**Product**
Robot ground track (seventh axis): a floor track on which three carriages move independently along one line.

**Who needs it and why**
- Builders of robot cells, who must bring tools and light handling units to several stations in one row.
- Today each unit has its own short track, and the units can't share a station.

**Volume and cost**
- 40 tracks a year, made to order. Middle price class.

**Performance**
- Payload: 150 kg on each carriage, with its centre up to 250 mm above the mounting face and 100 mm off centre along the track.
- Speed 1 m/s, acceleration 2 m/s².
- Travel: at least 1.75 m for each carriage when its neighbours stand clear.
- Return to a taught position within 0.1 mm.
- On power loss, a loaded carriage stops from full speed within 150 mm.
- The track itself must catch a head-on collision of two loaded carriages at full speed.

**Size and mass**
- Within 5.2 x 1.1 m of floor and 0.7 m high, moving cables included.
- Mounting faces no more than 550 mm above the floor, with no drive above them.
- Complete track no more than 800 kg, for the site crane.

**Must mate with**
- Tool bases: eight M8 threads at x ±156 (y -34, 0, 34) and x ±116 (y 0), and two 8 mm dowel holes at x ±187, from the carriage's centre.
- Fixed fixtures beside both ends and the middle: eight M8 each, in two rows 231 mm apart, spaced 26, 27 and 53 mm.
- Floor with M20 anchors, uneven by ±15 mm.
- Robot cabinet with amplifiers and emergency stop: 220 V, 1.8 kW in all.
- The tool's own lines, a bundle of 20 x 20 mm for each carriage.

**Environment and service**
- Dry, guarded indoor cell; dust and small parts fall from above.
- Regreasing from a fixed place on the frame.

# The design

**What three loaded carriages ask of one track**

I estimate a saddle with its drive at 27 kg, so 177 kg loaded. The motor's rotor acts like another 20 kg. Accelerating takes 197 x 2 = 394 N plus friction.

The payload's offset gives 150 x 9.81 x 0.1 = 147 N m of pitch. Acceleration adds 150 x 2 x 0.365 = 110 N m, measured from the drive's line of thrust.

**Design decisions**

1. **One pair of rails for all three saddles.** Three separate tracks end to end need 3 x 1.75 m of travel plus the carriages, which is over 5.2 m, and stations couldn't be shared. Two size 30 rails, 4,240 long and 250 apart, carry everything.

2. **A welded tube frame.** A solid bed 350 wide and 60 thick would weigh 700 kg before it had legs. I use two S235 tubes, 100 x 100 x 5, under the rails. A third tube with a 3 mm wall stands to the left on the outer legs and carries the fixture pads. Legs stand 1,200 apart. Half a loaded saddle, 870 N, bends a rail tube by FL³/48EI = 0.06 mm between them. The left rail tube has no legs of its own; cross tubes carry it to both rows of legs, which adds about 0.01 mm.

3. **Rail seats milled loose and set on resin.** The alternative is to relieve and mill the whole 4.26 m frame on a long gantry mill, which is hard to justify for 40 a year. Instead each rail gets two milled pads, butted at y = 2,150. M4 jacking screws level them on 2 mm of epoxy, and M6 screws hold them. The left pads also carry the rack's ledge, cut in the same set-up as the rail seat, so the pitch line runs true to the rail.

4. **Saddles that reach round fixed covers.** Bellows between three saddles would need four sets, and their closed stacks eat travel. So 2 mm sheet covers stand over the rails. Each saddle has a block on each rail, a cheek that passes outside the cover, and a 20 mm top above it. The mounting face comes to 475 mm.

5. **One block a rail.** Two blocks bear 2 x 530 = 1,060 N m of pitch or yaw. In service pitch is 257 N m, and thrust beside the centre adds 394 x 0.189 = 74 N m of yaw; with the drive's own overhang that is about a third. A peak-thrust stop, tooth forces included, reaches up to about three quarters. A second block on each rail would add six blocks and lengthen each saddle by about 100 mm; service doesn't need it, but the head-on collision does. The price is that the track suits low, centred loads, not a long arm.

6. **Rack and pinion.** A 32 mm ball screw over 4.2 m whirls near 21.9 x 10⁷ x 28 / 4,200² = 350 rpm. At a 32 mm lead, 1 m/s needs 1,875 rpm. One rack serves all three saddles: module 2, helical, in four lengths of 1,000.

7. **Motor and reducer lie under the left cover.** No drive may stand above the mounting face, and only 77 mm are free between rail and cover. An 80 mm motor doesn't fit; a 60 mm one does. It lies along the track behind a 16:1 right-angle reducer.
   - Speed: a 30-tooth pinion moves 200 mm a turn, so 1 m/s takes 300 x 16 = 4,800 rpm, under the 6,000 limit.
   - Continuous: 600 W there is 1.19 N m; x 16 x 0.9 / 0.0318 m = 540 N against 394 N plus friction.
   - Peak: the reducer's 40 N m gives about 1,250 N. With 480 N of tooth separation the shaft sees 1,340 N, against 1,500 N allowed. The helix adds 1,250 x tan 19.5° = 440 N along the shaft; the supplier must confirm both loads together.

8. **A mesh that can be set.** The drive's flange slides in a groove of the cheek and hangs on a dowel by a push screw. Backing the screw out lowers the pinion to the right backlash; three M8 screws then lock it.

9. **Two cable chains in the middle, one at the side.** The end saddles' chains lie in the centre channel and loop away from the middle saddle. A third there would meet them, so the middle saddle's chain runs in a tray over the left bay. Each chain is 57 x 25 inside. The axis's own lines fill one half; 28 x 25 stays free for the tool.

10. **Stops in layers.** Every saddle has a home switch and two limit switches. Distance sensors on the end saddles watch the gaps to the middle one. For a collision, each saddle carries a 50 mm hydraulic absorber. Head-on, two saddles bring ½ x 98.5 x 2² = 197 J and their motors 1,250 x 0.05 = 63 J: 260 J against 330 J. Polyurethane buffers stand at the track's ends. A full-speed strike there, squeezing two buffers by an assumed 40 mm, gives 3.7 kN each and 146 MPa in the 15 mm end plate.

11. **Feet that level and clamp.** Hollow M30 x 2 screws set the height, and an M16 screw through each clamps it to its floor plate. They give 20 mm each way.

12. **Grease through the chains.** Three nipples on a fixed panel feed hoses to a distributor on each saddle. It supplies both blocks and a felt pinion that greases the rack. Brushes sweep the open rack ahead of the pinions.

**Making**

- Frame: sawn tube and laser-cut plate, MAG welded; tapped after welding, painted with seats masked.
- Rail and rack pads: flat bar, seats milled in one set-up.
- Saddle tops and cheeks: C45, milled and blackened. Plate and block stock need no casting pattern.
- Covers, trays, ducts, flags and guards: laser-cut and bent, no forming tools.
- Drive plate and flange: laser-cut, welded, then machined, so weld distortion is cut away.
- Levelling screws and absorber struts: C45, turned.
- Glide shoe in the side tray: acetal, milled.
- Bought: rails, blocks, racks, pinions, servos with brake and absolute encoder, reducers, absorbers, buffers, chains, switches, connectors.

**Assembly and service**

1. Weld, tap and paint the frame; fit the feet and level it.
2. Level the pads, pour the resin, tighten once cured.
3. Fit rails and racks, then blocks and cheeks.
4. Fit absorbers, lower in the drives, set the backlash, fit guards and brushes.
5. Fit saddle tops, grease pipes and cable brackets.
6. Fit switches, ducts and connector panel.
7. Slide the covers in from the ends through the saddles; fit end plates and tray.
8. Lay the chains and draw in the cables.

**Check against the brief**

- Payload 150 kg at the stated offset: met, about a third of the blocks' 1,060 N m in service and three quarters in a peak-thrust stop.
- Speed and acceleration: met, 540 N continuous against 394 N plus friction.
- Travel: met; 2,145, 2,150 and 1,950 mm against 1,750. The end saddles' limit switches trip 15 mm before the buffers.
- Return within 0.1 mm: not shown. The mesh is drawn with 0.08 mm of backlash and the reducer's play adds to it, so the controller must approach each position from one side; to be tested.
- Stop on power loss: to be tested. At its full 2 N m the brake gives 1,005 N, so 98 mm plus 30 mm of reaction is 128 mm, but it is rated as a holding brake. Before release its supplier must confirm 30 ms of reaction and ½ x 197 x 1² = 98.5 J a stop, or a brake rated for stopping must replace it.
- Collision: energy met, guide blocks missed. Between the near and middle saddles the absorber's 260 / 0.05 = 5,200 N, less 1,250 N of thrust, stops 197 kg at 20 m/s². Pitch is 150 x 20 x 0.337 + 147 = 1,160 N m and yaw 5,200 x 0.107 + 1,250 x 0.189 = 790 N m, together 1.8 times what the blocks bear. The distance sensors have to prevent it; after such a crash the blocks are replaced. But the track itself must catch it, so before release each saddle needs that second block on each rail: 100 mm apart, each block takes 1,950 / (2 x 0.1) = 9,750 N of its rated 38.7 kN, enough for the end buffers too. The drive and the absorber fill one end of each saddle, so the second blocks have to go at the other, and the brackets, hoses and cables there must be laid out anew. Each saddle's grease distributor then needs two more outlets; the longer, heavier saddles cost some travel, and thrust, braking and absorber energy must be summed again. The model doesn't have these changes yet: it still shows the shorter saddles with one block on each rail, and distributors without the two extra outlets.
- Floor space: met, about 4,560 x 985 mm of 5,200 x 1,100, with chain loops at both ends of travel.
- Height: met, about 632 mm of 700 over the side chain.
- Mounting face: met at 475 mm of 550, no drive above it. On the end saddles the cables arch over about 20 mm of one edge, and all three chains rise above the face beside their saddles; tools must clear both, which the buyer has still to confirm.
- Mass: estimated at 550 to 650 kg against 800, to be weighed.
- Tool and fixture patterns, M20 anchors: met; tool threads at x ±156 and ±116, dowel holes at ±187, fixture rows 231 mm apart, anchor holes 24 mm.
- Uneven floor: met, ±20 mm against ±15.
- Supply: 220 V met, 1.8 kW only under a cap that isn't in the model yet. The motors are rated 3 x 600 W at the shaft, and losses come on top, so at full load they would draw more. The cabinet's controller must therefore cap the joint draw at 1.8 kW, the 24 V supply included. Three loaded saddles accelerating together need up to 3 x 394 / 0.9 = 1,310 W at the shafts, which leaves 490 W for friction, losses and the 24 V supply, so they may have to start in turn, if the buyer agrees; their draw with losses is to be tested.
- Emergency stop: not shown, as it sits in the cabinet. It must brake the axes, cut their torque and drop the holding brakes; to be tested on site.
- Tool lines: met, 28 x 25 mm free for 20 x 20.
- Falling dust and parts: rails shielded from above only. The rack lies outside the cover and relies on its brushes; to be tested. If parts get past them, it needs a cover of its own.
- Regreasing from the frame: met, one panel nipple for each saddle.
- Full-speed strike on the end buffers: the guide blocks don't hold. 7,400 N less 1,250 N of thrust stops 197 kg at 31 m/s², and pitch is 150 x 31 x 0.255 + 147 - 1,250 x 0.11 = 1,200 N m, with 1,250 x 0.189 = 240 N m of yaw, against 1,060. The home switch has to slow the saddle first, and the second blocks have to hold if it fails; the buffers' squeeze is to be tested.
- Price class: not costed; parts and labour must be summed before release.

design.py (build123d, millimetres) builds the pieces and their assembly, and ends with product, the parts list, where each made piece names the folder of its shop programs. Its other words: bodies: what moves as one, the first standing still; joins: how the copies of a body hold; joints: a tree, each at 0 in the pose drawn; stops: copies that meet at the end of a range; loops: pins that close a linkage; couples: gears, screws, belts and cables; cables: drawn only; order: each copy with the way it comes from, and how far; show: about six seconds of the product at work; carries: the load of its use; yearly: how many are made in a year; spec: the ratings, loads, sizes and flows of such a product; drives: what moves each axis; tools: tool points with their payload. Part 1 of 4:

FILE: design.py
"""Robot ground track (seventh axis): a welded frame on eight legs, two profile rails, three rack-driven saddles.

x runs across the track, y along it from the near end of the tubes, z up from the floor.
"""
import math
from collections import defaultdict, namedtuple

from build123d import *


UP, DOWN, RIGHT, LEFT, AWAY, TOWARD = (0, 0, 1), (0, 0, -1), (1, 0, 0), (-1, 0, 0), (0, 1, 0), (0, -1, 0)

# ---------------------------------------------------------------- frame
LENGTH = 4260
TUBE, TUBE_CORNER = 100, 10
TUBE_WALL, SIDE_WALL = 5, 3
BEAM_Z = 270
RAIL_X = 125
SIDE_X = -560
DECK = BEAM_Z + TUBE / 2
BEAM_SIDE = RAIL_X + TUBE / 2
CHANNEL = 2 * RAIL_X - TUBE
BAY = -SIDE_X - RAIL_X - TUBE
LEG_PITCH = 1200
LEG_YS = [LENGTH / 2 + (k - 1.5) * LEG_PITCH for k in range(4)]
PLUG_PLAY, PLUG_T, CAP_T = 0.2, 12, 4
VENT = 6
NUT_BAR_L, NUT_BAR_W, NUT_BAR_T = 120, 30, 10
SPARE_YS, SPARE_ROWS = (18, 78), 66
SIDE_HOLE_Y, SIDE_HOLE_PITCH, SIDE_HOLE_Z = 110, 500, 295

# ---------------------------------------------------------------- feet
FOOT_Z, FOOT_T, FOOT_IN, FOOT_OUT, FOOT_W, FOOT_CORNER = 40, 15, 60, 135, 160, 10
LEG_H = DECK - TUBE - FOOT_Z - FOOT_T
GUSSET_W, GUSSET_H, GUSSET_T, GUSSET_LAND, GUSSET_Y = 26, 65, 10, 5, 33
FLOOR_PLATE_W, FLOOR_PLATE_L, FLOOR_PLATE_T = 100, 300, 20
ANCHOR_HOLE, ANCHOR_PITCH = 24, 240  # for the M20 anchors that are set on site
LEVELLER_X, LEVELLER_D, LEVELLER_L, LEVELLER_HEX, LEVELLER_HEX_H = 100, 30, 82, 24, 12
LEVELLER_PITCH, LEVELLER_BORE, LEVELLER_CHAMFER = 2, 17, 1.5
LOCK_NUT_AF, LOCK_NUT_H = 46, 15  # ISO 8675

# ---------------------------------------------------------------- end plates and fixture pads
END_T, END_H, END_CORNER, NOTCH_Z, NOTCH_CORNER = 15, 280, 10, 322, 4
END_SCREW_PITCH, END_MIDDLE_PITCH, END_WASHER_T = 62, 74, 2
END_SMALL_Z, END_SMALL_PITCH, END_SIGHT_Z = 341, 18, 293
BUFFER_D, BUFFER_L, BUFFER_Z = 40, 80, 470
FIXTURE_W, FIXTURE_L, FIXTURE_T = 150, 320, 20
FIXTURE_YS = [0, (LENGTH - FIXTURE_L) / 2, LENGTH - FIXTURE_L]
FIXTURE_THREADS = [(x, y) for y in (12, 243) for x in (27, 53, 80, 133)]

# ---------------------------------------------------------------- profile rails and blocks, size 30
RAIL_Y, RAIL_L, RAIL_W, RAIL_H, RAIL_WAIST, RAIL_PITCH, RAIL_END = 10, 4240, 28, 26, 20.5, 80, 20
RAIL_CAP_D, RAIL_CAP_H, RAIL_SINK = 14, 3.5, 12
RAIL_SCREW_YS = list(range(RAIL_Y + RAIL_END, RAIL_Y + RAIL_L, RAIL_PITCH))
PAD_W, PAD_STOCK, PAD_T = 50, 15, 11
# The frame is longer than any machine's table. So the pads are milled loose, in two lengths, and set true on resin
PAD_SPLIT, BED_T, PAD_SINK = 2150, 2, 6.5
NEAR_PAD, FAR_PAD = (0, PAD_SPLIT), (PAD_SPLIT, LENGTH)
PAD_SCREW_YS = sorted([y for y in range(PAD_SPLIT % (2 * RAIL_PITCH), LENGTH, 2 * RAIL_PITCH) if y != PAD_SPLIT]
                      + [PAD_SPLIT - RAIL_PITCH, PAD_SPLIT + RAIL_PITCH])  # under the rails
JACK_D, JACK_XS, JACK_PITCH, JACK_FIRST = 4, (-19, 10), 480, 140  # threads for jacking screws, on both sides of the pads' own screws
JACK_YS = sorted(PAD_SPLIT + side * y for side in (-1, 1) for y in range(JACK_FIRST, LENGTH - PAD_SPLIT, JACK_PITCH))
PAD_Z = DECK + BED_T
RAIL_Z = PAD_Z + PAD_T
BLOCK_W, BLOCK_H, BLOCK_GAP, BLOCK_STEEL, BLOCK_CAPS, BLOCK_L, BLOCK_PITCH = 60, 45, 6, 70, 92, 97.4, 40
BLOCK_PORT_Z = 36

# ---------------------------------------------------------------- saddles
SADDLE_W, SADDLE_L, TOP_T, TOP_Z, EDGE = 450, 100, 20, 475, 1
GROOVE_Y, GROOVE_W, GROOVE_DEEP = 16, 8, 6
CHEEK_T, CHEEK_FOOT_T = 50, 20
LIP_W, LIP_H = 6, 4  # bears on the block's datum side
SLIDE_FIT, TOP_SLOT_TRAVEL, TOP_SLOT_DEEP = 0.06, 3, 13
CHEEK_Z = RAIL_Z + BLOCK_H
CHEEK_H = TOP_Z - TOP_T - CHEEK_Z
CHEEK_OUT = SADDLE_W / 2 - RAIL_X
TOP_SCREW_XS, TOP_SCREW_Y, TOP_SINK = (187, 213), 36, 11
TOOLING_HOLES = [(156, -34), (156, 0), (156, 34), (116, 0)]
POINTER_X, POINTER_W, POINTER_H, POINTER_TIP, POINTER_FOOT = 187, 40, 83, 40, 28
UNDER_SCREW_X, UNDER_SCREW_Y = 205, 10  # pointer and flag
PIPE_D, PIPE_WALL, PIPE_BEND, PIPE_CLEAR, ELBOW_TILT = 4, 0.5, 8, 4, 8
ELBOW_OUT, ELBOW_REACH, PIPE_GRIP, FERRULE_BITE = 7, 20, 6, 0.04
DISTRIBUTOR_T, DISTRIBUTOR_L, DISTRIBUTOR_H, DISTRIBUTOR_PITCH, DISTRIBUTOR_Z = 20, 44, 24, 14, 385
PORT_L, PORT_ZS = 7, (5.5, 18.5)
CLIP_D, CLIP_WALL, CLIP_T, CLIP_W, CLIP_REACH = 16, 2.2, 1.6, 12, 14.5  # DIN 3016

# ---------------------------------------------------------------- open rack, with the drives beside it under the left cover
MODULE, PRESSURE, BACKLASH = 2, 20, 0.08
PINION_TEETH, FELT_TEETH, FEED_PER_TURN, PLANET_RATIO, BEVEL_RATIO = 30, 18, 200, 8, 2
TOOTH_PITCH = FEED_PER_TURN / PINION_TEETH
HELIX = math.acos(math.pi * MODULE / TOOTH_PITCH)
FLANK = math.atan(math.tan(math.radians(PRESSURE)) / math.cos(HELIX))
PINION_R, FELT_R = (teeth * TOOTH_PITCH / math.tau for teeth in (PINION_TEETH, FELT_TEETH))
RACK, RACK_L, RACK_COUNT, RACK_Z, RACK_HOLE_Z, RACK_HOLE_PITCH = 24, 1000, 4, 338, 8, 125
RACK_Y, RACK_GAP = PAD_SPLIT - RACK_COUNT * RACK_L // 2, 0.2
RACK_SEAT_X, UPSTAND_W, RACK_PAD_X, RACK_PAD_W, RACK_PAD_H = -177, 19, -195, 90, 32
RACK_X = RACK_SEAT_X - RACK / 2
PITCH_Z = RACK_Z + RACK - MODULE
PINION_Y, PINION_Z, PINION_W = 100, PITCH_Z + PINION_R, 26
FELT_Y, FELT_BORE = 162, 12
SHAFT_D, SHOULDER_D, KEY, KEY_L, KEY_IN_SHAFT, KEY_IN_HUB = 16, 20, 5, 20, 3, 2.3  # DIN 6885
SERVO, SERVO_SPIGOT, SERVO_CIRCLE, SERVO_SHAFT, SERVO_FLANGE_T = 60, 50, 70, 14, 8  # 60 mm servo flange
SERVO_L, BRAKE_L, ENCODER_L = 120, 38, 27
GEAR_SPIGOT, GEAR_CIRCLE, PLANET_STAGE_L = 40, 52, 60
SERVO_Y = PINION_Y + SERVO / 2 + PLANET_STAGE_L
POWER_PLUG_Y, POWER_PLUG_H, ENCODER_PLUG_Y, ENCODER_PLUG_H, SOCKET_H, PLUG_TAIL = 100, 24, 169, 41, 6, 22
PLATE_X, PLATE_T, PLATE_H, PLATE_END = -173, 12, 58, 395
WINDOW_YS, WINDOW_H, WINDOW_CORNER = (190, 373), 30, 6
GEAR_FACE = PLATE_X + PLATE_T + RAIL_X
FLANGE_T, TONGUE_W, TONGUE_H, GUIDE_DEEP = 12, 8, 3, 3.5
TENON_H, TENON_L, TENON_PLAY = 14, 8, 0.2
FLANGE_TOP = 445
FLANGE_OUTLINE = [(-224, 370), (-145, 370), (-145, 421), (-177, 421), (-177, FLANGE_TOP), (-224, FLANGE_TOP)]
FLANGE_SCREWS, FLANGE_DOWEL, MESH_TRAVEL = [(-214, 390), (-214, 407), (-200, 434)], (-214, 425), 3
GUARD_X, GUARD_YS, GUARD_FOOT, GUARD_ZS, GUARD_END_ZS = -211, (73, 187), 17, (352, 429), (365, 423)
GUARD_SCREWS = [(197, PINION_Z - 22), (197, PINION_Z + 22)]
AXLE_INLET = 16
EYE_Y, EYE_T, EYE_L, EYE_H, EYE_PITCH, EYE_NOSE = 385, 11, 20, 32, 25.4, 9
TARGET_W, TARGET_H = 40, 36
BRUSH_W, BRUSH_T, BRUSH_ZS, BRUSH_SCREW_X, BRUSH_SCREW_ZS = 27, 5, (374, 418), -199, (396, 412)

# ---------------------------------------------------------------- shock absorbers between the saddles, under the right cover
# The near saddle's absorber works alone, so it is sized for two loaded saddles that meet head-on at full speed.
ABSORBER_D, ABSORBER_PITCH, ABSORBER_BODY, ABSORBER_STROKE, ABSORBER_BUTTON, ABSORBER_GRIP = 33, 1.5, 125, 50, 14, 30
ABSORBER_ROD_D, ABSORBER_BUTTON_D, ABSORBER_NUT_AF = 10, 25, 41
STRUT_X, STRUT_AF, STRUT_L, STUD_L, STUD_GRIP, ABSORBER_NUT_H = 107, 40, 250, 30, 12, 8
STRUT_SHANK_D, STRUT_HEAD_L, STRUT_ROOT, STRUT_CENTRE_D = 30, 45, 3, 11.5  # the shank passes the block's grease elbow
STRUT_Z = CHEEK_Z + CHEEK_FOOT_T / 2

# ---------------------------------------------------------------- covers, chain floor and tray
SHEET, STRIP_T, COVER_T, BRACKET_T = 2, 3, 2, 5
COVER_COUNT, COVER_GAP, COVER_Z, COVER_OUT, COVER_LIP = 4, 1, 438, 158, 10
COVER_PITCH = LENGTH / COVER_COUNT
COVER_L = COVER_PITCH - COVER_GAP
COVER_FOOT_X, COVER_SCREW_X = 42, 52
COVER_SCREW_YS = (40, 500, COVER_L - 40)
SEAM_XS, SEAM_Y, SEAM_SLOT = (88, 115, 142), 18, 4.5
SEAM_STRIP_W, SEAM_STRIP_L = 72, 56
BAR_L, BAR_W, BAR_T = 195, 40, 8
COVER_YS = [k * COVER_PITCH + COVER_GAP / 2 for k in range(COVER_COUNT)]
BAR_YS = [start + y for start in COVER_YS for y in COVER_SCREW_YS]
CHAIN_FLOOR_W, CHAIN_FLOOR_GAP = 146, (2945, 3065)
CHAIN_FLOOR_Z = DECK + BAR_T + SHEET
TRAY_X, TRAY_Y, TRAY_Z, TRAY_W, TRAY_H, TRAY_L = -330, 1535, 390, 128, 58, 2500
TRAY_FLARE_W, TRAY_FLARE_H = 9, 18
TRAY_SEAT_L, TRAY_SCREW_X, TRAY_OPENING = 140, 52, 70
SHOE_W, SHOE_L, SHOE_NOSE, SHOE_FLOOR = 80, 68, 22, 7
POST, POST_WALL, POST_CORNER = 30, 3, 4
POST_YS = [LEG_YS[1] + 25, LEG_YS[2] + 25, LEG_YS[3]]  # each stands between two of the rack's screws
POST_H = TRAY_Z - BAR_T - DECK
TRAY_SPLIT = POST_YS[1]  # folded in two lengths that butt on the middle seat
SEAT_SCREWS = [(x, y) for x in (-TRAY_SCREW_X, TRAY_SCREW_X) for y in (-9, 9)]
TRAY_SCREWS = [(x, post + y) for post in POST_YS for x, y in SEAT_SCREWS]
SHOE_SCREWS = [(x, 12) for x in (-18, 18)]  # from the first seat's middle

# ---------------------------------------------------------------- drag chains, 25 x 57 inside
LINK, LINK_H, LINK_W, LINK_INSIDE_W, LINK_INSIDE_H, LINK_PLAY, CHAIN_R = 47, 36, 76, 57, 25, 0.2, 100
LINK_SWING, LINK_SAG = math.degrees(2 * math.asin(LINK / 2 / CHAIN_R)), 3
LINK_BAR, PIN_D, PIN_HEAD, PIN_HEAD_T = 20, 12, 16, 1.5
CHAIN_END_L, CHAIN_END_T, CHAIN_END_SCREW_X, CHAIN_END_SCREW_YS = 72, 3, 18, (33, 55)
POCKET_L, POCKET_H, POCKET_DEEP = 17, 28, 6
COMB_L, COMB_Z, COMB_PITCH, COMB_TOOTH, TIE_W, TIE_T = 8, -4.5, 10, 8, 4.8, 1.2
BRACKET_W, BRACKET_LOW, SHELF_Z, SHELF_L, BRACKET_PITCH, RIB_W = 80, 450, 547, 85, 40, 12
CENTRE_PIVOT_Y, SIDE_PIVOT_Y, SIDE_PIVOT_Z, SIDE_LOOP_R = 148, 286, 450, 102
ARM_YS, ARM_LOW, ARM_LIP, ARM_TAB_Y, ARM_SCREWS = (-10, 266), 411, 25, 214, [(0, 420), (18, 442)]
DROP = 44  # radius on which the cables leave a chain's fixed end

# ---------------------------------------------------------------- switches and wiring
# From 1 m/s a loaded saddle stops in 79 mm at peak thrust and in 98 mm on its brake, and runs 30 mm before either acts.
FLAG_L, FLAG_H, FLAG_W, FLAG_FOOT, LANE_PITCH, FIRST_LANE = 200, 17, 40, 56, 14, -223
CREEP_ZONE, BUFFER_LEAD, OVERTRAVEL = 140, 15, 10
SWITCH_D, SWITCH_L, SWITCH_Z, SWITCH_GAP = 8, 60, 350, 1
SENSOR_PLUG_D, SENSOR_PLUG_L, SENSOR_PLUG_GRIP = 10, 25, 7  # M8 x 1, IEC 61076-2-104
HOLDER_W, HOLDER_REACH, HOLDER_ZS, HOLDER_SCREW_ZS = 30, 90, (255, 315), (265, 290)
DUCT_L, DUCT_YS, DUCT_XS, DUCT_Z, DUCT_LIP, DUCT_SCREW_X = 879, (100, 980, 1860, 3200), (-100, -160, -265), 165, 25, -148
DUCT_SCREW_YS = (60, DUCT_L - 60)
PANEL_Y, PANEL_L, PANEL_T, PANEL_LOW, PANEL_HIGH = 2985, 230, 3, 110, 290
PANEL_SCREWS = [(y, z) for y in (-95, 95) for z in (245, 275)]
PANEL_X = -BEAM_SIDE - PANEL_T
PANEL_ZS = {"encoder": 200, "power": 165, "grease": 130}  # grease lowest, so that a weep misses the connectors
PANEL_THREADS = {"encoder": 16, "power": 25, "grease": 10}
PANEL_TAILS, SOCKET_FRONT = {"encoder": 35, "power": 50, "grease": 12}, 15
HUB_Z, HUB_L, HUB_W, HUB_T, HUB_PITCH, HUB_PORTS, HUB_SOCKET_Y = 255, 110, 30, 20, 96, (-35, -19, -3, 13), 33
EARTH_Y, EARTH_Z, EARTH_PITCH, EARTH_T, EARTH_WAYS, TOOTHED_T = 3150, 275, 50, 8, (-15, -5, 5, 15), 0.6
EARTH_STUD_Y, EARTH_STUD_Z, LUG_T, LUG_L, LUG_AXIS = 95, 195, 0.8, 18, 2
CLINCH_HOLE, CLINCH_D, CLINCH_H = 6.4, 8.7, 2  # self-clinching nut M5
# The axis's own lines fill one half of each chain. The other half, 28 x 25, and three teeth of each comb take the lines of what rides on the saddle.
# diameter; distance from the chain's middle; place in the bundle on the saddle
Core = namedtuple("Core", "d lane across aside finish")
CORES = {"power": Core(9, 11.5, -3.5, 0.5, "black rubber"), "grease": Core(6, 4, 1.5, -5, "white plastic"),
         "sensor": Core(4, 18.5, 1.5, 5, "black rubber"), "encoder": Core(7, 24.5, 4.5, 0.5, "black rubber")}
# y counts from the saddle's middle toward its drive. The screw's place and way; the way to the loop; the way of the bundle
Clip = namedtuple("Clip", "screw out loop along")
OUTER_CLIP = Clip((-72, -SADDLE_L / 2, 465), TOWARD, RIGHT, DOWN)  # keeps the bundle 40 clear of the buffer, and within the end plate's notch
INNER_CLIPS = [Clip((x, SADDLE_L / 2, 468), AWAY, DOWN, LEFT) for x in (-100, -168)]
GUARD_CLIP = Clip((GUARD_X - SHEET / 2, 165, 413), LEFT, DOWN, AWAY)
ARM_CLIP = Clip((-SADDLE_W / 2 - BRACKET_T, 95, 440), LEFT, UP, TOWARD)

# ---------------------------------------------------------------- the three axes
# y as parked; side of the saddle that the drive lies on; travel; links in the chain; lane of its flag; way in which the flag points
Saddle = namedtuple("Saddle", "name y side travel links lane flag")
NEAR = Saddle("near", 190, 1, (-60, 2100), 68, 1, 1)
MIDDLE = Saddle("middle", 1245, 1, (-580, 1570), 47, 0, -1)
FAR = Saddle("far", 3765, -1, (-1600, 365), 32, 2, -1)
SADDLES = [NEAR, MIDDLE, FAR]
# x; fixed pivot; moving pivot as parked; way in which the lower run leaves the fixed end; radius of the loop; side of the axis's own lines
Chain = namedtuple("Chain", "x fixed moving way radius half")
LOW_RUN, HIGH_RUN = CHAIN_FLOOR_Z + LINK_H / 2, SHELF_Z + LINK_H / 2
CHAINS = {NEAR: Chain(0, (2860, LOW_RUN), (NEAR.y - CENTRE_PIVOT_Y, HIGH_RUN), -1, (HIGH_RUN - LOW_RUN) / 2, -1),
          MIDDLE: Chain(TRAY_X, (1760, TRAY_Z + SHEET + LINK_H / 2), (MIDDLE.y + SIDE_PIVOT_Y, SIDE_PIVOT_Z), 1, SIDE_LOOP_R, 1),
          FAR: Chain(0, (3155, LOW_RUN), (FAR.y + CENTRE_PIVOT_Y, HIGH_RUN), 1, (HIGH_RUN - LOW_RUN) / 2, -1)}
DROP_YS = {s: c.fixed[0] - c.way * (CHAIN_END_L + DROP) for s, c in CHAINS.items()}
COLUMNS = {NEAR: DROP_YS[NEAR], MIDDLE: 2 * DROP_YS[NEAR] - DROP_YS[FAR], FAR: DROP_YS[FAR]}
HUB_YS = {NEAR: 2590, MIDDLE: 2370, FAR: 3350}


def switch_ys(s):
    """Lower limit, home and upper limit. Before a buffer the home switch calls for 0.2 m/s, from which the limit stops the saddle in 10 mm."""
    back, front = sorted((-s.flag * FLAG_W / 2, s.flag * (FLAG_L - FLAG_W / 2)))
    low, high = s.y + s.travel[0] + back, s.y + s.travel[1] + front
    return {NEAR: (low + BUFFER_LEAD, low + CREEP_ZONE, high + OVERTRAVEL), MIDDLE: (low - OVERTRAVEL, s.y, high + OVERTRAVEL),
            FAR: (low - OVERTRAVEL, high - CREEP_ZONE, high - BUFFER_LEAD)}[s]


SWITCHES = sorted((y, s) for s in SADDLES for y in switch_ys(s))

# ---------------------------------------------------------------- holes
COARSE = {3: 0.5, 4: 0.7, 5: 0.8, 6: 1, 8: 1.25, 10: 1.5, 16: 2, ABSORBER_D: ABSORBER_PITCH, LEVELLER_D: LEVELLER_PITCH}
TAP_DRILL = {3: 2.5, 4: 3.3, 5: 4.2, 6: 5, 8: 6.8, 10: 8.5, 16: 14, ABSORBER_D: 31.5, LEVELLER_D: 28}
RUN_OUT = 2.5  # pitches of drilled hole under a blind thread
DOWEL_GRIP = 0.02  # a dowel is pressed into a hole from an undersize reamer
# kind: "drill", "tap" or "ream"; head: diameter and depth of a counterbore
Holes = namedtuple("Holes", "points into d depth kind blind head", defaults=("drill", False, None))


def pair(pitch):
    return -pitch / 2, pitch / 2


def chain_end_screws(saddle):
    """x and y of the screws through a chain's fixed end, x from the chain's middle."""
    chain = CHAINS[saddle]
    return [(x, chain.fixed[0] - chain.way * y) for y in CHAIN_END_SCREW_YS for x in pair(2 * CHAIN_END_SCREW_X)]


BEAM_VENT = Holes([(0, LENGTH / 2, -TUBE / 2)], UP, VENT, TUBE_WALL)
BEAM_PAD_HOLES = Holes([(0, y, TUBE / 2) for y in PAD_SCREW_YS], DOWN, 6, TUBE_WALL, "tap")
RIGHT_BEAM_HOLES = [BEAM_VENT, BEAM_PAD_HOLES,
                    Holes([(TUBE / 2, y, z) for y in SPARE_YS for z in pair(SPARE_ROWS)], LEFT, 8, TUBE_WALL, "tap"),
                    Holes([(TUBE / 2, y, SIDE_HOLE_Z - BEAM_Z) for y in range(SIDE_HOLE_Y, LENGTH, SIDE_HOLE_PITCH)], LEFT, 4, TUBE_WALL, "tap")]
MIDDLE_BEAM_HOLES = [BEAM_VENT, BEAM_PAD_HOLES,
                     Holes([(-TUBE / 2, y, z - BEAM_Z) for y, _ in SWITCHES for z in HOLDER_SCREW_ZS]
                           + [(-TUBE / 2, PANEL_Y + y, z - BEAM_Z) for y, z in PANEL_SCREWS]
                           + [(-TUBE / 2, EARTH_Y + y, EARTH_Z - BEAM_Z) for y in pair(EARTH_PITCH)], RIGHT, 5, TUBE_WALL, "tap"),
                     Holes([(-TUBE / 2, hub + y, HUB_Z - BEAM_Z) for hub in HUB_YS.values() for y in pair(HUB_PITCH)], RIGHT, 4, TUBE_WALL, "tap"),
                     Holes([(DUCT_SCREW_X + RAIL_X, start + y, -TUBE / 2) for start in DUCT_YS for y in DUCT_SCREW_YS], UP, 5, TUBE_WALL, "tap")]
CROSS_VENT = Holes([(0, CHANNEL / 2, -TUBE / 2)], UP, VENT, TUBE_WALL)
END_TUBE_HOLES = [CROSS_VENT, Holes([(TUBE / 2, CHANNEL / 2 + y, 0) for y in pair(END_MIDDLE_PITCH)], LEFT, 11, TUBE_WALL)]
NUT_BAR_HOLES = [Holes([(x, 0, NUT_BAR_T) for x in pair(END_MIDDLE_PITCH)], DOWN, 10, NUT_BAR_T, "tap")]
PLUG_HOLES = [Holes([(x, y, PLUG_T) for x in pair(END_SCREW_PITCH) for y in pair(END_SCREW_PITCH)], DOWN, 10, PLUG_T, "tap")]
FOOT_HOLES = [Holes([(LEVELLER_X, 0, FOOT_T)], DOWN, LEVELLER_D, FOOT_T, "tap"), Holes([(0, 0, FOOT_T)], DOWN, VENT, FOOT_T)]
FLOOR_PLATE_HOLES = [Holes([(0, 0, FLOOR_PLATE_T)], DOWN, 16, FLOOR_PLATE_T, "tap")]
RACK_SCREW_YS = [(k + 0.5) * RACK_HOLE_PITCH for k in range(RACK_L // RACK_HOLE_PITCH)]
RACK_HOLES = [Holes([(-RACK / 2, y, RACK_HOLE_Z) for y in RACK_SCREW_YS], RIGHT, 7, RACK, head=(11, 7))]
BAR_HOLES = [Holes([(x, 0, BAR_T) for x in pair(2 * COVER_SCREW_X)], DOWN, 5, BAR_T, "tap")]
ANCHOR_BAR_HOLES = [Holes([(x, y, BAR_T) for x in pair(2 * CHAIN_END_SCREW_X) for y in pair(CHAIN_END_SCREW_YS[1] - CHAIN_END_SCREW_YS[0])],
                          DOWN, 5, BAR_T, "tap")]
SEAT_HOLES = [Holes([(x, y, BAR_T) for x, y in SEAT_SCREWS + SHOE_SCREWS], DOWN, 5, BAR_T, "tap")]
SHOE_HOLES = [Holes([(x, POST_YS[0] + y - TRAY_Y, LINK_H) for x, y in SHOE_SCREWS], DOWN, 6, LINK_H, head=(10, LINK_H - SHOE_FLOOR))]
FIXTURE_PAD_HOLES = [Holes([(x, y, FIXTURE_T) for x, y in FIXTURE_THREADS], DOWN, 8, FIXTURE_T, "tap")]
END_SCREWS = ([(side * RAIL_X + x, -END_T, z) for side in (-1, 1) for x in pair(END_SCREW_PITCH) for z in pair(END_SCREW_PITCH)]
              + [(x, -END_T, 0) for x in pair(END_MIDDLE_PITCH)])
END_PLATE_HOLES = [Holes(END_SCREWS, AWAY, 11, END_T),
                   Holes([(x, -END_T, BUFFER_Z - BEAM_Z) for x in pair(2 * RAIL_X)], AWAY, 8, END_T, "tap"),
                   Holes([(side * RAIL_X + x, -END_T, END_SMALL_Z - BEAM_Z) for side in (-1, 1) for x in pair(END_SMALL_PITCH)]
                         + [(-RAIL_X, -END_T, END_SIGHT_Z - BEAM_Z)], AWAY, 5.5, END_T)]
SEAM_STRIP_HOLES = [Holes([(x - SEAM_XS[1], SEAM_Y, BRACKET_T) for x in SEAM_XS], DOWN, 4, BRACKET_T, "tap")]
TOP_HOLES = [Holes([(side * x, y, TOP_T) for side in (-1, 1) for x in TOP_SCREW_XS for y in pair(2 * TOP_SCREW_Y)], DOWN, 11, TOP_T, head=(18, TOP_SINK)),
             Holes([(side * x, 0, TOP_T) for side in (-1, 1) for x in TOP_SCREW_XS], DOWN, 8, TOP_T, "ream"),  # the inner pair locates the tooling
             Holes([(side * x, y, TOP_T) for side in (-1, 1) for x, y in TOOLING_HOLES], DOWN, 8, 13, "tap", True)]  # blind
TOP_SIDE_HOLES = [Holes([(x, -SADDLE_L / 2, TOP_T / 2) for x in pair(BRACKET_PITCH)], AWAY, 8, 15, "tap", True),
                  *[Holes([(side * x, y, z + TOP_T - TOP_Z) for side in (-1, 1) for (x, y, z), *_ in clips], into, 5, 8, "tap", True)
                    for clips, into in (([OUTER_CLIP], AWAY), (INNER_CLIPS, TOWARD))]]  # for the cable clips
STRUT_HOLES = [Holes([(0, 0, 0)], UP, 10, STUD_L - STUD_GRIP + 3, "tap", True), Holes([(0, 0, STRUT_L)], DOWN, ABSORBER_D, ABSORBER_GRIP + 3, "tap", True)]


def pad_holes(start, end):
    """The rail's threads, and the holes of the screws that hold the pad on its beam."""
    return [Holes([(0, y - start, PAD_T) for y in RAIL_SCREW_YS if start < y < end], DOWN, 8, PAD_T, "tap"),
            Holes([(0, y - start, PAD_T) for y in PAD_SCREW_YS if start < y < end], DOWN, 7, PAD_T, head=(12, PAD_SINK))]


def jack_holes(start, end):
    """One row through the rail's shoulder, and one through its seat."""
    return [Holes([(x, y - start, top) for y in JACK_YS if start < y < end], DOWN, JACK_D, top, "tap") for x, top in zip(JACK_XS, (PAD_STOCK, PAD_T))]


def upstand_holes(start, end):
    racks = [y - start for y in range(RACK_Y, RACK_Y + RACK_COUNT * RACK_L, RACK_L) if start <= y < end]
    return [Holes([(RACK_SEAT_X + RAIL_X, rack + y, RACK_Z + RACK_HOLE_Z - PAD_Z) for rack in racks for y in RACK_SCREW_YS], RIGHT, 6, UPSTAND_W, "tap")]


def cheek_holes(side):
    """The holes that both cheeks have. The origin is the middle of the block's top; side is 1 on the right."""
    return [Holes([(x, y, CHEEK_FOOT_T) for x in pair(BLOCK_PITCH) for y in pair(BLOCK_PITCH)], DOWN, 9, CHEEK_FOOT_T, head=(15, 8)),
            Holes([(side * (x - RAIL_X), y, CHEEK_H) for x in TOP_SCREW_XS for y in pair(2 * TOP_SCREW_Y)], DOWN, 10, 14, "tap", True),
            Holes([(side * (TOP_SCREW_XS[1] - RAIL_X), 0, CHEEK_H)], DOWN, 8 - DOWEL_GRIP, 12, "ream", True),
            Holes([(side * (UNDER_SCREW_X - RAIL_X), y, 0) for y in pair(2 * UNDER_SCREW_Y)], UP, 5, 10, "tap", True)]


RIGHT_CHEEK_HOLES = cheek_holes(1) + [
    Holes([(CHEEK_OUT, 0, 14)], LEFT, 5, 10, "tap", True),
    *[Holes([(STRUT_X - RAIL_X, side * SADDLE_L / 2, STRUT_Z - CHEEK_Z)], (0, -side, 0), 10, STUD_GRIP + 3, "tap", True) for side in (-1, 1)]]
LEFT_CHEEK_HOLES = cheek_holes(-1) + [
    Holes([(-CHEEK_OUT, y, z - CHEEK_Z) for y, z in ARM_SCREWS], RIGHT, 6, 12, "tap", True),
    Holes([(-CHEEK_OUT, y, DISTRIBUTOR_Z + DISTRIBUTOR_H / 2 - CHEEK_Z) for y in pair(DISTRIBUTOR_PITCH)], RIGHT, 4, 9, "tap", True),
    *[Holes([(x + RAIL_X, side * SADDLE_L / 2, z - CHEEK_Z) for x, z in spots], (0, -side, 0), d, depth, kind, True)
      for side in (-1, 1) for spots, d, depth, kind in ((FLANGE_SCREWS, 8, 14, "tap"), ([FLANGE_DOWEL], 8 - DOWEL_GRIP, 12, "ream"),
                                                        ([(BRUSH_SCREW_X, z) for z in BRUSH_SCREW_ZS], 5, 8, "tap"))]]
GEAR_SCREWS = [(a * GEAR_CIRCLE / math.sqrt(8), b * GEAR_CIRCLE / math.sqrt(8)) for a in (-1, 1) for b in (-1, 1)]
SERVO_SCREWS = [(a * SERVO_CIRCLE / math.sqrt(8), b * SERVO_CIRCLE / math.sqrt(8)) for a in (-1, 1) for b in (-1, 1)]
PLATE_HOLES = [Holes([(0, y, z) for y, z in GEAR_SCREWS], RIGHT, 5.5, PLATE_T, head=(9.5, 5)),
               Holes([(0, FELT_Y - PINION_Y, z) for z in pair(2 * (PINION_R - FELT_R))], RIGHT, 8, PLATE_T, "tap"),
               Holes([(0, EYE_Y - PINION_Y, z) for z in pair(EYE_PITCH)], RIGHT, 3, 7, "tap", True)]
PLATE_JIG_HOLES = [Holes([(0, y - PINION_Y, z - PINION_Z) for y, z in GUARD_SCREWS], RIGHT, 4, PLATE_T, "tap")]
PUSH_SCREW_L = FLANGE_TOP - FLANGE_DOWEL[1] - 4  # the drive hangs on the dowel by this screw
FLANGE_HOLES = [Holes([(FLANGE_DOWEL[0] + RAIL_X, 0, FLANGE_TOP - CHEEK_Z)], DOWN, 6, PUSH_SCREW_L, "tap")]
BRACKET_HOLES = [Holes([(x, SADDLE_L / 2 - CENTRE_PIVOT_Y + y, 0) for x in pair(2 * CHAIN_END_SCREW_X) for y in CHAIN_END_SCREW_YS],
                       DOWN, 5, BRACKET_T, "tap")]
ARM_HOLES = [Holes([(TRAY_X + SADDLE_W / 2 + x, SIDE_PIVOT_Y - y, LINK_H / 2 + BRACKET_T) for x in pair(2 * CHAIN_END_SCREW_X) for y in CHAIN_END_SCREW_YS],
                   DOWN, 5, BRACKET_T, "tap"),
             Holes([(0, ARM_CLIP.screw[1], ARM_CLIP.screw[2] - SIDE_PIVOT_Z)], LEFT, 5, BRACKET_T, "tap")]

# ================================================================ features that many pieces share
ON_BASE = (Align.CENTER, Align.CENTER, Align.MIN)


def facing(point, way):
    """A place whose z axis points the given way."""
    return Plane(origin=point, z_dir=way).location


def boss(point, way, d, length, mode=Mode.ADD):
    with Locations(facing(point, way)):
        Cylinder(d / 2, length, align=ON_BASE, mode=mode)


def bore(point, way, d, length):
    boss(point, way, d, length, Mode.SUBTRACT)


def block(xs, ys, zs, mode=Mode.ADD):
    with Locations((min(xs), min(ys), min(zs))):
        Box(max(xs) - min(xs), max(ys) - min(ys), max(zs) - min(zs), align=Align.MIN, mode=mode)


def hexagon(point, way, across, length, mode=Mode.ADD):
    with BuildSketch(Plane(origin=point, z_dir=way)) as flats:
        RegularPolygon(across / 2, 6, major_radius=False)
    extrude(flats.sketch, amount=length, mode=mode)


def drill(*patterns):
    for holes in patterns:
        with Locations(*[facing(point, holes.into) for point in holes.points]):
            Cylinder(holes.d / 2, holes.depth, align=ON_BASE, mode=Mode.SUBTRACT)
            if holes.head:
                Cylinder(holes.head[0] / 2, holes.head[1], align=ON_BASE, mode=Mode.SUBTRACT)
            if holes.blind:
                Cylinder(pilot(holes) / 2, pilot_depth(holes), align=ON_BASE, mode=Mode.SUBTRACT)


def pilot(holes):
    return TAP_DRILL[holes.d] if holes.kind == "tap" else round(holes.d) - 0.2 if holes.kind == "ream" else holes.d


def pilot_depth(holes):
    return holes.depth + (RUN_OUT * COARSE[holes.d] if holes.kind == "tap" else 1)


def folded(plane, corners, t):
    """The section of a sheet whose middle runs through the corners, bent to an inside radius of one thickness."""
    with BuildSketch(plane) as section:
        with BuildLine():
            FilletPolyline(*corners, radius=1.5 * t)
        trace(line_width=t)
    return section.sketch


def square_tube(length, size=TUBE, wall=TUBE_WALL, corner=TUBE_CORNER):
    with BuildSketch(Plane.XZ) as section:
        RectangleRounded(size, size, corner)
        RectangleRounded(size - 2 * wall, size - 2 * wall, corner - wall, mode=Mode.SUBTRACT)
    extrude(section.sketch, amount=length, dir=AWAY)


# ================================================================ the weldment
def make_right_beam():
    with BuildPart() as beam:
        square_tube(LENGTH)
        drill(*RIGHT_BEAM_HOLES)
    return beam.part


def make_middle_beam():
    with BuildPart() as beam:
        square_tube(LENGTH)
        drill(*MIDDLE_BEAM_HOLES)
    return beam.part


def make_side_beam():
    with BuildPart() as beam:
        square_tube(LENGTH, wall=SIDE_WALL)
        drill(BEAM_VENT)
    return beam.part


def make_cross_tube():
    with BuildPart() as tube:
        square_tube(CHANNEL)
        drill(CROSS_VENT)
    return tube.part


def make_end_tube():
    with BuildPart() as tube:
        square_tube(CHANNEL)
        drill(*END_TUBE_HOLES)
    return tube.part


def make_nut_bar():
    with BuildPart() as bar:
        Box(NUT_BAR_L, NUT_BAR_W, NUT_BAR_T, align=ON_BASE)
        drill(*NUT_BAR_HOLES)
    return bar.part


def make_outrigger():
    with BuildPart() as tube:
        square_tube(BAY, wall=SIDE_WALL)
        drill(CROSS_VENT)
    return tube.part


def make_pedestal_column():
    with BuildPart() as column:
        square_tube(LEG_H)
    return column.part


def tube_bore(wall):
    size = TUBE - 2 * wall - PLUG_PLAY
    RectangleRounded(size, size, TUBE_CORNER - wall)


def make_beam_plug():
    with BuildPart() as plug:
        with BuildSketch():
            tube_bore(TUBE_WALL)
        extrude(amount=PLUG_T)
        drill(*PLUG_HOLES)
    return plug.part


def make_beam_cap():
    with BuildPart() as cap:
        with BuildSketch():
            tube_bore(SIDE_WALL)
        extrude(amount=CAP_T)
    return cap.part


def make_foot_plate():
    with BuildPart() as foot:
        with BuildSketch():
            with Locations(((FOOT_OUT - FOOT_IN) / 2, 0)):
                RectangleRounded(FOOT_IN + FOOT_OUT, FOOT_W, FOOT_CORNER)
        extrude(amount=FOOT_T)
        drill(*FOOT_HOLES)
    return foot.part


def make_gusset():
    with BuildPart() as gusset:
        with BuildSketch(Plane.XZ):
            Polygon((0, 0), (GUSSET_W, 0), (GUSSET_W, GUSSET_LAND), (GUSSET_LAND, GUSSET_H), (0, GUSSET_H), align=None)
        extrude(amount=GUSSET_T / 2, both=True)
    return gusset.part


def flat_bar(length, holes):
    with BuildPart() as bar:
        Box(length, BAR_W, BAR_T, align=ON_BASE)
        drill(*holes)
    return bar.part


def make_support_bar():
    return flat_bar(BAR_L, BAR_HOLES)


def make_anchor_bar():
    return flat_bar(BAR_L, ANCHOR_BAR_HOLES)


def make_tray_seat():
    return flat_bar(TRAY_SEAT_L, SEAT_HOLES)


def make_tray_post():
    with BuildPart() as post:
        square_tube(POST_H, POST, POST_WALL, POST_CORNER)
    return post.part


def make_fixture_pad():  # faced first; the three are then welded on clamped under one straight edge
    with BuildPart() as pad:
        Box(FIXTURE_W, FIXTURE_L, FIXTURE_T, align=Align.MIN)
        drill(*FIXTURE_PAD_HOLES)
    return pad.part


# ================================================================ made pieces screwed to the frame
def rail_pad(start, end):
    with BuildPart() as pad:
        block(pair(PAD_W), (0, end - start), (0, PAD_STOCK))
        block((-RAIL_W / 2, PAD_W / 2), (0, end - start), (PAD_T, PAD_STOCK), Mode.SUBTRACT)  # seat and shoulder
        drill(*pad_holes(start, end), *jack_holes(start, end))
    return pad.part


def make_near_rail_pad():
    return rail_pad(*NEAR_PAD)


def make_far_rail_pad():
    return rail_pad(*FAR_PAD)


# From, to and height of the rack's ledge, the rail's shoulder and the rail's seat. One set-up cuts all three, so the pitch line runs true to the rail.
RACK_PAD_XS = (RACK_PAD_X + RAIL_X, RACK_PAD_X + RAIL_X + RACK_PAD_W)
RACK_PAD_STEPS = [(RACK_PAD_XS[0], RACK_SEAT_X + RAIL_X, RACK_Z - PAD_Z), (RACK_PAD_XS[1], RACK_SEAT_X + RAIL_X + UPSTAND_W, PAD_STOCK),
                  (RACK_PAD_XS[1], -RAIL_W / 2, PAD_T)]


def rack_pad(start, end):
    with BuildPart() as pad:
        block(RACK_PAD_XS, (0, end - start), (0, RACK_PAD_H))
        for edge, wall, level in RACK_PAD_STEPS:
            block((edge, wall), (0, end - start), (level, RACK_PAD_H), Mode.SUBTRACT)
        drill(*pad_holes(start, end), *jack_holes(start, end), *upstand_holes(start, end))
    return pad.part


def make_near_rack_pad():
    return rack_pad(*NEAR_PAD)


def make_far_rack_pad():
    return rack_pad(*FAR_PAD)


def make_floor_plate():
    with BuildPart() as plate:
        Box(FLOOR_PLATE_W, FLOOR_PLATE_L, FLOOR_PLATE_T, align=ON_BASE)
        with GridLocations(1, ANCHOR_PITCH, 1, 2):
            Hole(ANCHOR_HOLE / 2)
        drill(*FLOOR_PLATE_HOLES)
    return plate.part


def make_levelling_screw():
    with BuildPart() as screw:
        Cylinder(LEVELLER_D / 2, LEVELLER_L - LEVELLER_HEX_H, align=ON_BASE)
        chamfer(screw.edges().sort_by(Axis.Z)[0], LEVELLER_CHAMFER)
        hexagon((0, 0, LEVELLER_L), DOWN, LEVELLER_HEX, LEVELLER_HEX_H)
        Hole(LEVELLER_BORE / 2)
    return screw.part


def make_end_plate():
    with BuildPart() as plate:
        with BuildSketch(Plane.XZ) as outline:
            with Locations((0, -TUBE / 2)):
                Rectangle(2 * BEAM_SIDE, END_H, align=(Align.CENTER, Align.MIN))
            with Locations((0, NOTCH_Z - BEAM_Z)):
                Rectangle(CHANNEL, END_H, align=(Align.CENTER, Align.MIN), mode=Mode.SUBTRACT)
            fillet(outline.vertices().group_by(Axis.Y)[1], NOTCH_CORNER)
            fillet(outline.vertices().group_by(Axis.Y)[-1], END_CORNER)
        extrude(amount=END_T)
        drill(*END_PLATE_HOLES)
    return plate.part


def cover(side):
    skirt, low, high = (CHANNEL - COVER_T) / 2, COVER_T / 2, COVER_Z - CHAIN_FLOOR_Z - COVER_T / 2
    corners = [(COVER_FOOT_X, low), (skirt, low), (skirt, high), (COVER_OUT, high), (COVER_OUT + COVER_LIP, high - COVER_LIP)]
    with BuildPart() as section:
        extrude(folded(Plane.XZ, [(side * x, z) for x, z in corners], COVER_T), amount=COVER_L, dir=AWAY)
        with BuildSketch(Plane.XY.offset(high)):
            with Locations(*[(side * x, 0) for x in SEAM_XS]):
                SlotCenterToCenter(2 * SEAM_Y + 4, SEAM_SLOT, rotation=90)
        extrude(amount=COVER_T, both=True, mode=Mode.SUBTRACT)
        drill(Holes([(side * COVER_SCREW_X, y, 0) for y in COVER_SCREW_YS], UP, 6.5, COVER_T))
    return section.part


def make_right_cover():
    return cover(1)


def make_left_cover():
    return cover(-1)


def make_seam_strip():
    with BuildPart() as strip:
        Box(SEAM_STRIP_W, SEAM_STRIP_L, BRACKET_T, align=ON_BASE)
        drill(*SEAM_STRIP_HOLES)
    return strip.part


def chain_floor(start, end, saddle):
    spots = [(x, y) for y in BAR_YS if start < y < end for x in pair(2 * COVER_SCREW_X)] + chain_end_screws(saddle)
    with BuildPart() as floor:
        block(pair(CHAIN_FLOOR_W), (0, end - start), (0, SHEET))
        with Locations(*[(x, y - start) for x, y in spots]):
            Hole(6.5 / 2)
    return floor.part


def make_near_channel_floor():
    return chain_floor(COVER_GAP, CHAIN_FLOOR_GAP[0], NEAR)


def make_far_channel_floor():
    return chain_floor(CHAIN_FLOOR_GAP[1], LENGTH - COVER_GAP, FAR)


def tray(start, end):
    wall, shoe = (TRAY_W - SHEET) / 2, [(x, POST_YS[0] + y) for x, y in SHOE_SCREWS]
    half = [(wall, SHEET / 2), (wall, TRAY_H - TRAY_FLARE_H), (wall + TRAY_FLARE_W, TRAY_H)]
    with BuildPart() as section:
        extrude(folded(Plane.XZ, [(-x, z) for x, z in reversed(half)] + half, SHEET), amount=end - start, dir=AWAY)
        with BuildSketch():
            with Locations(*[(x, y - start) for x, y in TRAY_SCREWS + shoe + chain_end_screws(MIDDLE) if start < y < end]):
                Circle(6.5 / 2)
            if start < DROP_YS[MIDDLE]:
                with Locations((0, DROP_YS[MIDDLE] - start)):  # way down for the cables
                    RectangleRounded(TRAY_OPENING, TRAY_OPENING, 6)
        extrude(amount=SHEET, mode=Mode.SUBTRACT)
    return section.part


def make_near_tray():
    return tray(TRAY_Y, TRAY_SPLIT - COVER_GAP / 2)


def make_far_tray():
    return tray(TRAY_SPLIT, TRAY_Y + TRAY_L)


def make_glide_shoe():  # carries the upper run over the tray's edge and the fixed end, level with the lower run
    with BuildPart() as shoe:
        with BuildSketch(Plane.YZ) as outline:
            Rectangle(SHOE_L, LINK_H, align=Align.MIN)
            fillet(outline.vertices().group_by(Axis.Y)[-1], SHOE_NOSE)
        extrude(amount=SHOE_W / 2, both=True)
        drill(*SHOE_HOLES)
    return shoe.part


def make_switch_holder():
    top = HOLDER_ZS[1] - HOLDER_ZS[0] - BRACKET_T / 2
    with BuildPart() as holder:
        extrude(folded(Plane.XZ, [(-BRACKET_T / 2, 0), (-BRACKET_T / 2, top), (-HOLDER_REACH, top)], BRACKET_T), amount=HOLDER_W / 2, both=True)
        with BuildSketch(Plane.XY.offset(top)):
            with Locations((FIRST_LANE - LANE_PITCH + BEAM_SIDE, 0)):
                SlotCenterToCenter(2 * LANE_PITCH + 2, SWITCH_D + 0.5)
        extrude(amount=BRACKET_T, both=True, mode=Mode.SUBTRACT)
        drill(Holes([(0, 0, z - HOLDER_ZS[0]) for z in HOLDER_SCREW_ZS], LEFT, 5.5, BRACKET_T))
    return holder.part


def make_cable_duct():
    inner, web, outer = (x - DUCT_SCREW_X for x in DUCT_XS)
    top, shelf = -SHEET / 2, DUCT_Z - (DECK - TUBE) - SHEET / 2
    with BuildPart() as duct:
        extrude(folded(Plane.XZ, [(inner, top), (web, top), (web, shelf), (outer, shelf), (outer, shelf + DUCT_LIP)], SHEET), amount=DUCT_L, dir=AWAY)
        drill(Holes([(0, y, 0) for y in DUCT_SCREW_YS], DOWN, 6.5, SHEET))
    return duct.part


def make_connector_panel():  # an open bulkhead for sealed connectors
    with BuildPart() as panel:
        with BuildSketch(Plane.YZ):
            RectangleRounded(PANEL_L, PANEL_HIGH - PANEL_LOW, 8, align=(Align.CENTER, Align.MIN))
        extrude(amount=PANEL_T)
        for use, z in PANEL_ZS.items():
            drill(Holes([(0, y - PANEL_Y, z - PANEL_LOW) for y in COLUMNS.values()], RIGHT, PANEL_THREADS[use] + 0.2, PANEL_T))
        drill(Holes([(0, y, z - PANEL_LOW) for y, z in PANEL_SCREWS], RIGHT, 6, PANEL_T),
              Holes([(0, EARTH_STUD_Y, EARTH_STUD_Z - PANEL_LOW)], RIGHT, 5.5, PANEL_T))
    return panel.part


# ================================================================ made pieces of the saddles
def make_saddle_top():
    with BuildPart() as top:
        Box(SADDLE_W, SADDLE_L, TOP_T, align=ON_BASE)
        chamfer(top.edges().group_by(Axis.Z)[-1], EDGE)
        with Locations(*[(0, y, TOP_T) for y in pair(2 * GROOVE_Y)]):
            Box(SADDLE_W, GROOVE_W, 2 * GROOVE_DEEP, mode=Mode.SUBTRACT)
        with BuildSketch():
            with Locations((TOP_SCREW_XS[1], 0)):  # one cheek's dowel stands in a slot, which takes up the rails' spacing
                SlotCenterToCenter(TOP_SLOT_TRAVEL, 8 + SLIDE_FIT)
        extrude(amount=TOP_SLOT_DEEP, mode=Mode.SUBTRACT)
        drill(*TOP_HOLES, *TOP_SIDE_HOLES)
    return top.part


def cheek(side, holes):
    inner, wall = -BLOCK_W / 2, CHEEK_OUT - CHEEK_T
    outline = [(inner, 0), (CHEEK_OUT, 0), (CHEEK_OUT, CHEEK_H), (wall, CHEEK_H), (wall, CHEEK_FOOT_T), (inner, CHEEK_FOOT_T)]
    with BuildPart() as part:
        with BuildSketch(Plane.XZ):
            Polygon(*[(side * x, z) for x, z in outline][::side], align=None)
        extrude(amount=SADDLE_L / 2, both=True)
        block((side * BLOCK_W / 2, side * (BLOCK_W / 2 + LIP_W)), pair(BLOCK_STEEL), (-LIP_H, 0))
        if side < 0:
            with Locations(*[(RACK_X + RAIL_X, y) for y in pair(SADDLE_L)]):  # guides for the drive flange's tongue
                Box(TONGUE_W + SLIDE_FIT, 2 * GUIDE_DEEP, CHEEK_H, align=ON_BASE, mode=Mode.SUBTRACT)
        drill(*holes)
    return part.part


def make_right_cheek():
    return cheek(1, RIGHT_CHEEK_HOLES)


def make_left_cheek():
    return cheek(-1, LEFT_CHEEK_HOLES)


SCREW_SLOT, DOWEL_SLOT = 9, 8.2

def drive_flange(side):
    with BuildPart() as flange:
        with BuildSketch(Plane.XZ):
            with Locations((RAIL_X, -CHEEK_Z)):
                Polygon(*FLANGE_OUTLINE, align=None)
                with Locations(*FLANGE_SCREWS):
                    SlotCenterToCenter(MESH_TRAVEL, SCREW_SLOT, rotation=90, mode=Mode.SUBTRACT)
                with Locations(FLANGE_DOWEL):
                    SlotCenterToCenter(MESH_TRAVEL, DOWEL_SLOT, rotation=90, mode=Mode.SUBTRACT)
                with Locations((PLATE_X + PLATE_T / 2, PINION_Z)):
                    Rectangle(PLATE_T + TENON_PLAY, TENON_H + TENON_PLAY, mode=Mode.SUBTRACT)
        extrude(amount=FLANGE_T / 2, both=True)
        with Locations((RACK_X + RAIL_X, -side * (FLANGE_T + TONGUE_H) / 2, FLANGE_OUTLINE[0][1] - CHEEK_Z)):
            Box(TONGUE_W, TONGUE_H, FLANGE_TOP - FLANGE_OUTLINE[0][1], align=ON_BASE)
        drill(*FLANGE_HOLES)
    return flange.part


def make_drive_flange():
    return drive_flange(1)


def make_far_drive_flange():
    return drive_flange(-1)


def make_drive_plate():
    root = SADDLE_L / 2 + FLANGE_T
    with BuildPart() as plate:
        with BuildSketch(Plane.YZ):
            with Locations(((root + PLATE_END) / 2 - PINION_Y, 0)):
                Rectangle(PLATE_END - root, PLATE_H)
            with Locations((root - PINION_Y, 0)):
                Rectangle(2 * TENON_L, TENON_H)
            with Locations((sum(WINDOW_YS) / 2 - PINION_Y, 0)):
                RectangleRounded(WINDOW_YS[1] - WINDOW_YS[0], WINDOW_H, WINDOW_CORNER, mode=Mode.SUBTRACT)
            Circle(GEAR_SPIGOT / 2, mode=Mode.SUBTRACT)  # H7, for the reducer's spigot
        extrude(amount=PLATE_T)
        drill(*PLATE_HOLES, *PLATE_JIG_HOLES)
    return plate.part


def pinion_guard(side):
    start, end = GUARD_YS
    foot, hood, (low, high) = PLATE_X - SHEET / 2, end - start - 2 * SHEET, GUARD_ZS
    with BuildPart() as guard:
        extrude(folded(Plane.XY.offset(GUARD_END_ZS[0]), [(foot, end + GUARD_FOOT), (foot, end), (GUARD_X, end), (GUARD_X, start)], SHEET),
                amount=GUARD_END_ZS[1] - GUARD_END_ZS[0], dir=UP)
        extrude(folded(Plane.XZ.offset(-start), [(GUARD_X, low), (GUARD_X, high), (PLATE_X, high)], SHEET), amount=hood, dir=AWAY)
        drill(Holes([(PLATE_X, y, z) for y, z in GUARD_SCREWS], LEFT, 4.5, SHEET),
              Holes([(GUARD_X + SHEET / 2, FELT_Y, PITCH_Z + FELT_R)], LEFT, 11, SHEET),
              Holes([GUARD_CLIP.screw], RIGHT, CLINCH_HOLE, SHEET),
              Holes([(BRUSH_SCREW_X, end - SHEET / 2, z) for z in BRUSH_SCREW_ZS], AWAY, CLINCH_HOLE, SHEET))
        if side < 0:
            mirror(about=Plane.XZ, mode=Mode.REPLACE)
    return guard.part


def make_pinion_guard():
    return pinion_guard(1)


def make_far_pinion_guard():
    return pinion_guard(-1)


def make_chain_bracket():
    middle = -BRACKET_T / 2
    with BuildPart() as bracket:
        extrude(folded(Plane.YZ, [(middle, BRACKET_LOW - SHELF_Z), (middle, middle), (-SHELF_L, middle)], BRACKET_T), amount=BRACKET_W / 2, both=True)
        drill(Holes([(x, 0, TOP_Z - TOP_T / 2 - SHELF_Z) for x in pair(BRACKET_PITCH)], TOWARD, 9, BRACKET_T), *BRACKET_HOLES)
    return bracket.part


def make_bracket_rib():
    reach, drop, relief = BRACKET_T - SHELF_L, BRACKET_LOW - SHELF_Z + BRACKET_T, -BRACKET_T
    with BuildPart() as rib:
        with BuildSketch(Plane.YZ):
            Polygon((0, drop), (0, relief), (relief, 0), (reach, 0), (reach, -RIB_W), (-RIB_W, -RIB_W), (-RIB_W, drop), align=None)
        extrude(amount=BRACKET_T / 2, both=True)
    return rib.part


def make_side_chain_arm():
    wall, top, reach = -BRACKET_T / 2, (LINK_H + BRACKET_T) / 2, TRAY_X + SADDLE_W / 2 - LINK_W / 2
    corners = [(wall, ARM_LOW - SIDE_PIVOT_Z), (wall, top), (-ARM_LIP, top)]
    with BuildPart() as arm:
        extrude(folded(Plane.XZ.offset(-ARM_YS[0]), corners, BRACKET_T), amount=ARM_YS[1] - ARM_YS[0], dir=AWAY)
        block((reach, -ARM_LIP), (ARM_TAB_Y, ARM_YS[1]), (LINK_H / 2, LINK_H / 2 + BRACKET_T))
        drill(Holes([(0, y, z - SIDE_PIVOT_Z) for y, z in ARM_SCREWS], LEFT, 6.6, BRACKET_T), *ARM_HOLES)
    return arm.part


def make_absorber_strut():
    with BuildPart() as strut:
        hexagon((0, 0, STRUT_L), DOWN, STRUT_AF, STRUT_HEAD_L)
        boss((0, 0, 0), UP, STRUT_SHANK_D, STRUT_L - STRUT_HEAD_L)
        fillet(strut.edges().filter_by(GeomType.CIRCLE).sort_by(Axis.Z)[-1], STRUT_ROOT)
        Cone(STRUT_CENTRE_D / 2, 0, STRUT_CENTRE_D / 2 / math.tan(math.radians(30)), align=ON_BASE, mode=Mode.SUBTRACT)  # centre hole
        drill(*STRUT_HOLES)
    return strut.part


def make_sensor_target():
    face = (EYE_L - SHEET) / 2
    with BuildPart() as target:
        extrude(folded(Plane.XY, [(-SHEET / 2, -EYE_L / 2), (-SHEET / 2, face), (-TARGET_W, face)], SHEET), amount=TARGET_H / 2, both=True)
        drill(Holes([(0, 0, z) for z in pair(EYE_PITCH)], LEFT, 3.4, SHEET))
    return target.part


def make_pointer():
    with BuildPart() as pointer:
        extrude(folded(Plane.XZ, [(POINTER_FOOT, -STRIP_T / 2), (0, -STRIP_T / 2), (0, POINTER_TIP - POINTER_H)], STRIP_T), amount=POINTER_W / 2, both=True)
        with BuildSketch(Plane.YZ):
            Polygon((-POINTER_W / 2, POINTER_TIP - POINTER_H), (-0.5, -POINTER_H), (0.5, -POINTER_H), (POINTER_W / 2, POINTER_TIP - POINTER_H), align=None)
        extrude(amount=STRIP_T / 2, both=True)
        drill(Holes([(UNDER_SCREW_X - POINTER_X, y, 0) for y in pair(2 * UNDER_SCREW_Y)], DOWN, 5.5, STRIP_T))
    return pointer.part


def switch_flag(way):  # one pair of holes for each lane that it serves
    first, edge = -FIRST_LANE - UNDER_SCREW_X, SWITCH_Z + SWITCH_GAP - CHEEK_Z
    with BuildPart() as flag:
        extrude(folded(Plane.XZ, [(FLAG_FOOT, -STRIP_T / 2), (0, -STRIP_T / 2), (0, edge)], STRIP_T), amount=FLAG_W / 2, both=True)
        block(pair(STRIP_T), (0, way * (FLAG_L - FLAG_W / 2)), (edge, edge + FLAG_H))
        drill(Holes([(first + s.lane * LANE_PITCH, y, 0) for s in SADDLES if s.flag == way for y in pair(2 * UNDER_SCREW_Y)], DOWN, 5.5, STRIP_T))
    return flag.part


def make_switch_flag():
    return switch_flag(FAR.flag)


def make_near_switch_flag():
    return switch_flag(NEAR.flag)


ELBOW_WAY = Vector(math.cos(math.radians(ELBOW_TILT)), 0, math.sin(math.radians(ELBOW_TILT)))
DISTRIBUTOR_X = -(SADDLE_W + DISTRIBUTOR_T) / 2


def pipe_corners():
    """From the distributor, along the near groove and down the right cheek to the block. The origin is on the saddle's top."""
    elbow = Vector(RAIL_X, -BLOCK_L / 2 - ELBOW_OUT, RAIL_Z + BLOCK_PORT_Z - TOP_Z)
    outside, groove = SADDLE_W / 2 + PIPE_CLEAR, -GROOVE_DEEP / 2
    return [Vector(DISTRIBUTOR_X, -GROOVE_Y, DISTRIBUTOR_Z + DISTRIBUTOR_H + PORT_L - PIPE_GRIP - TOP_Z), Vector(DISTRIBUTOR_X, -GROOVE_Y, groove),
            Vector(outside, -GROOVE_Y, groove), Vector(outside, elbow.Y, -TOP_T),
            elbow + ELBOW_WAY * ((outside - RAIL_X) / ELBOW_WAY.X), elbow + ELBOW_WAY * (ELBOW_REACH - PIPE_GRIP)]
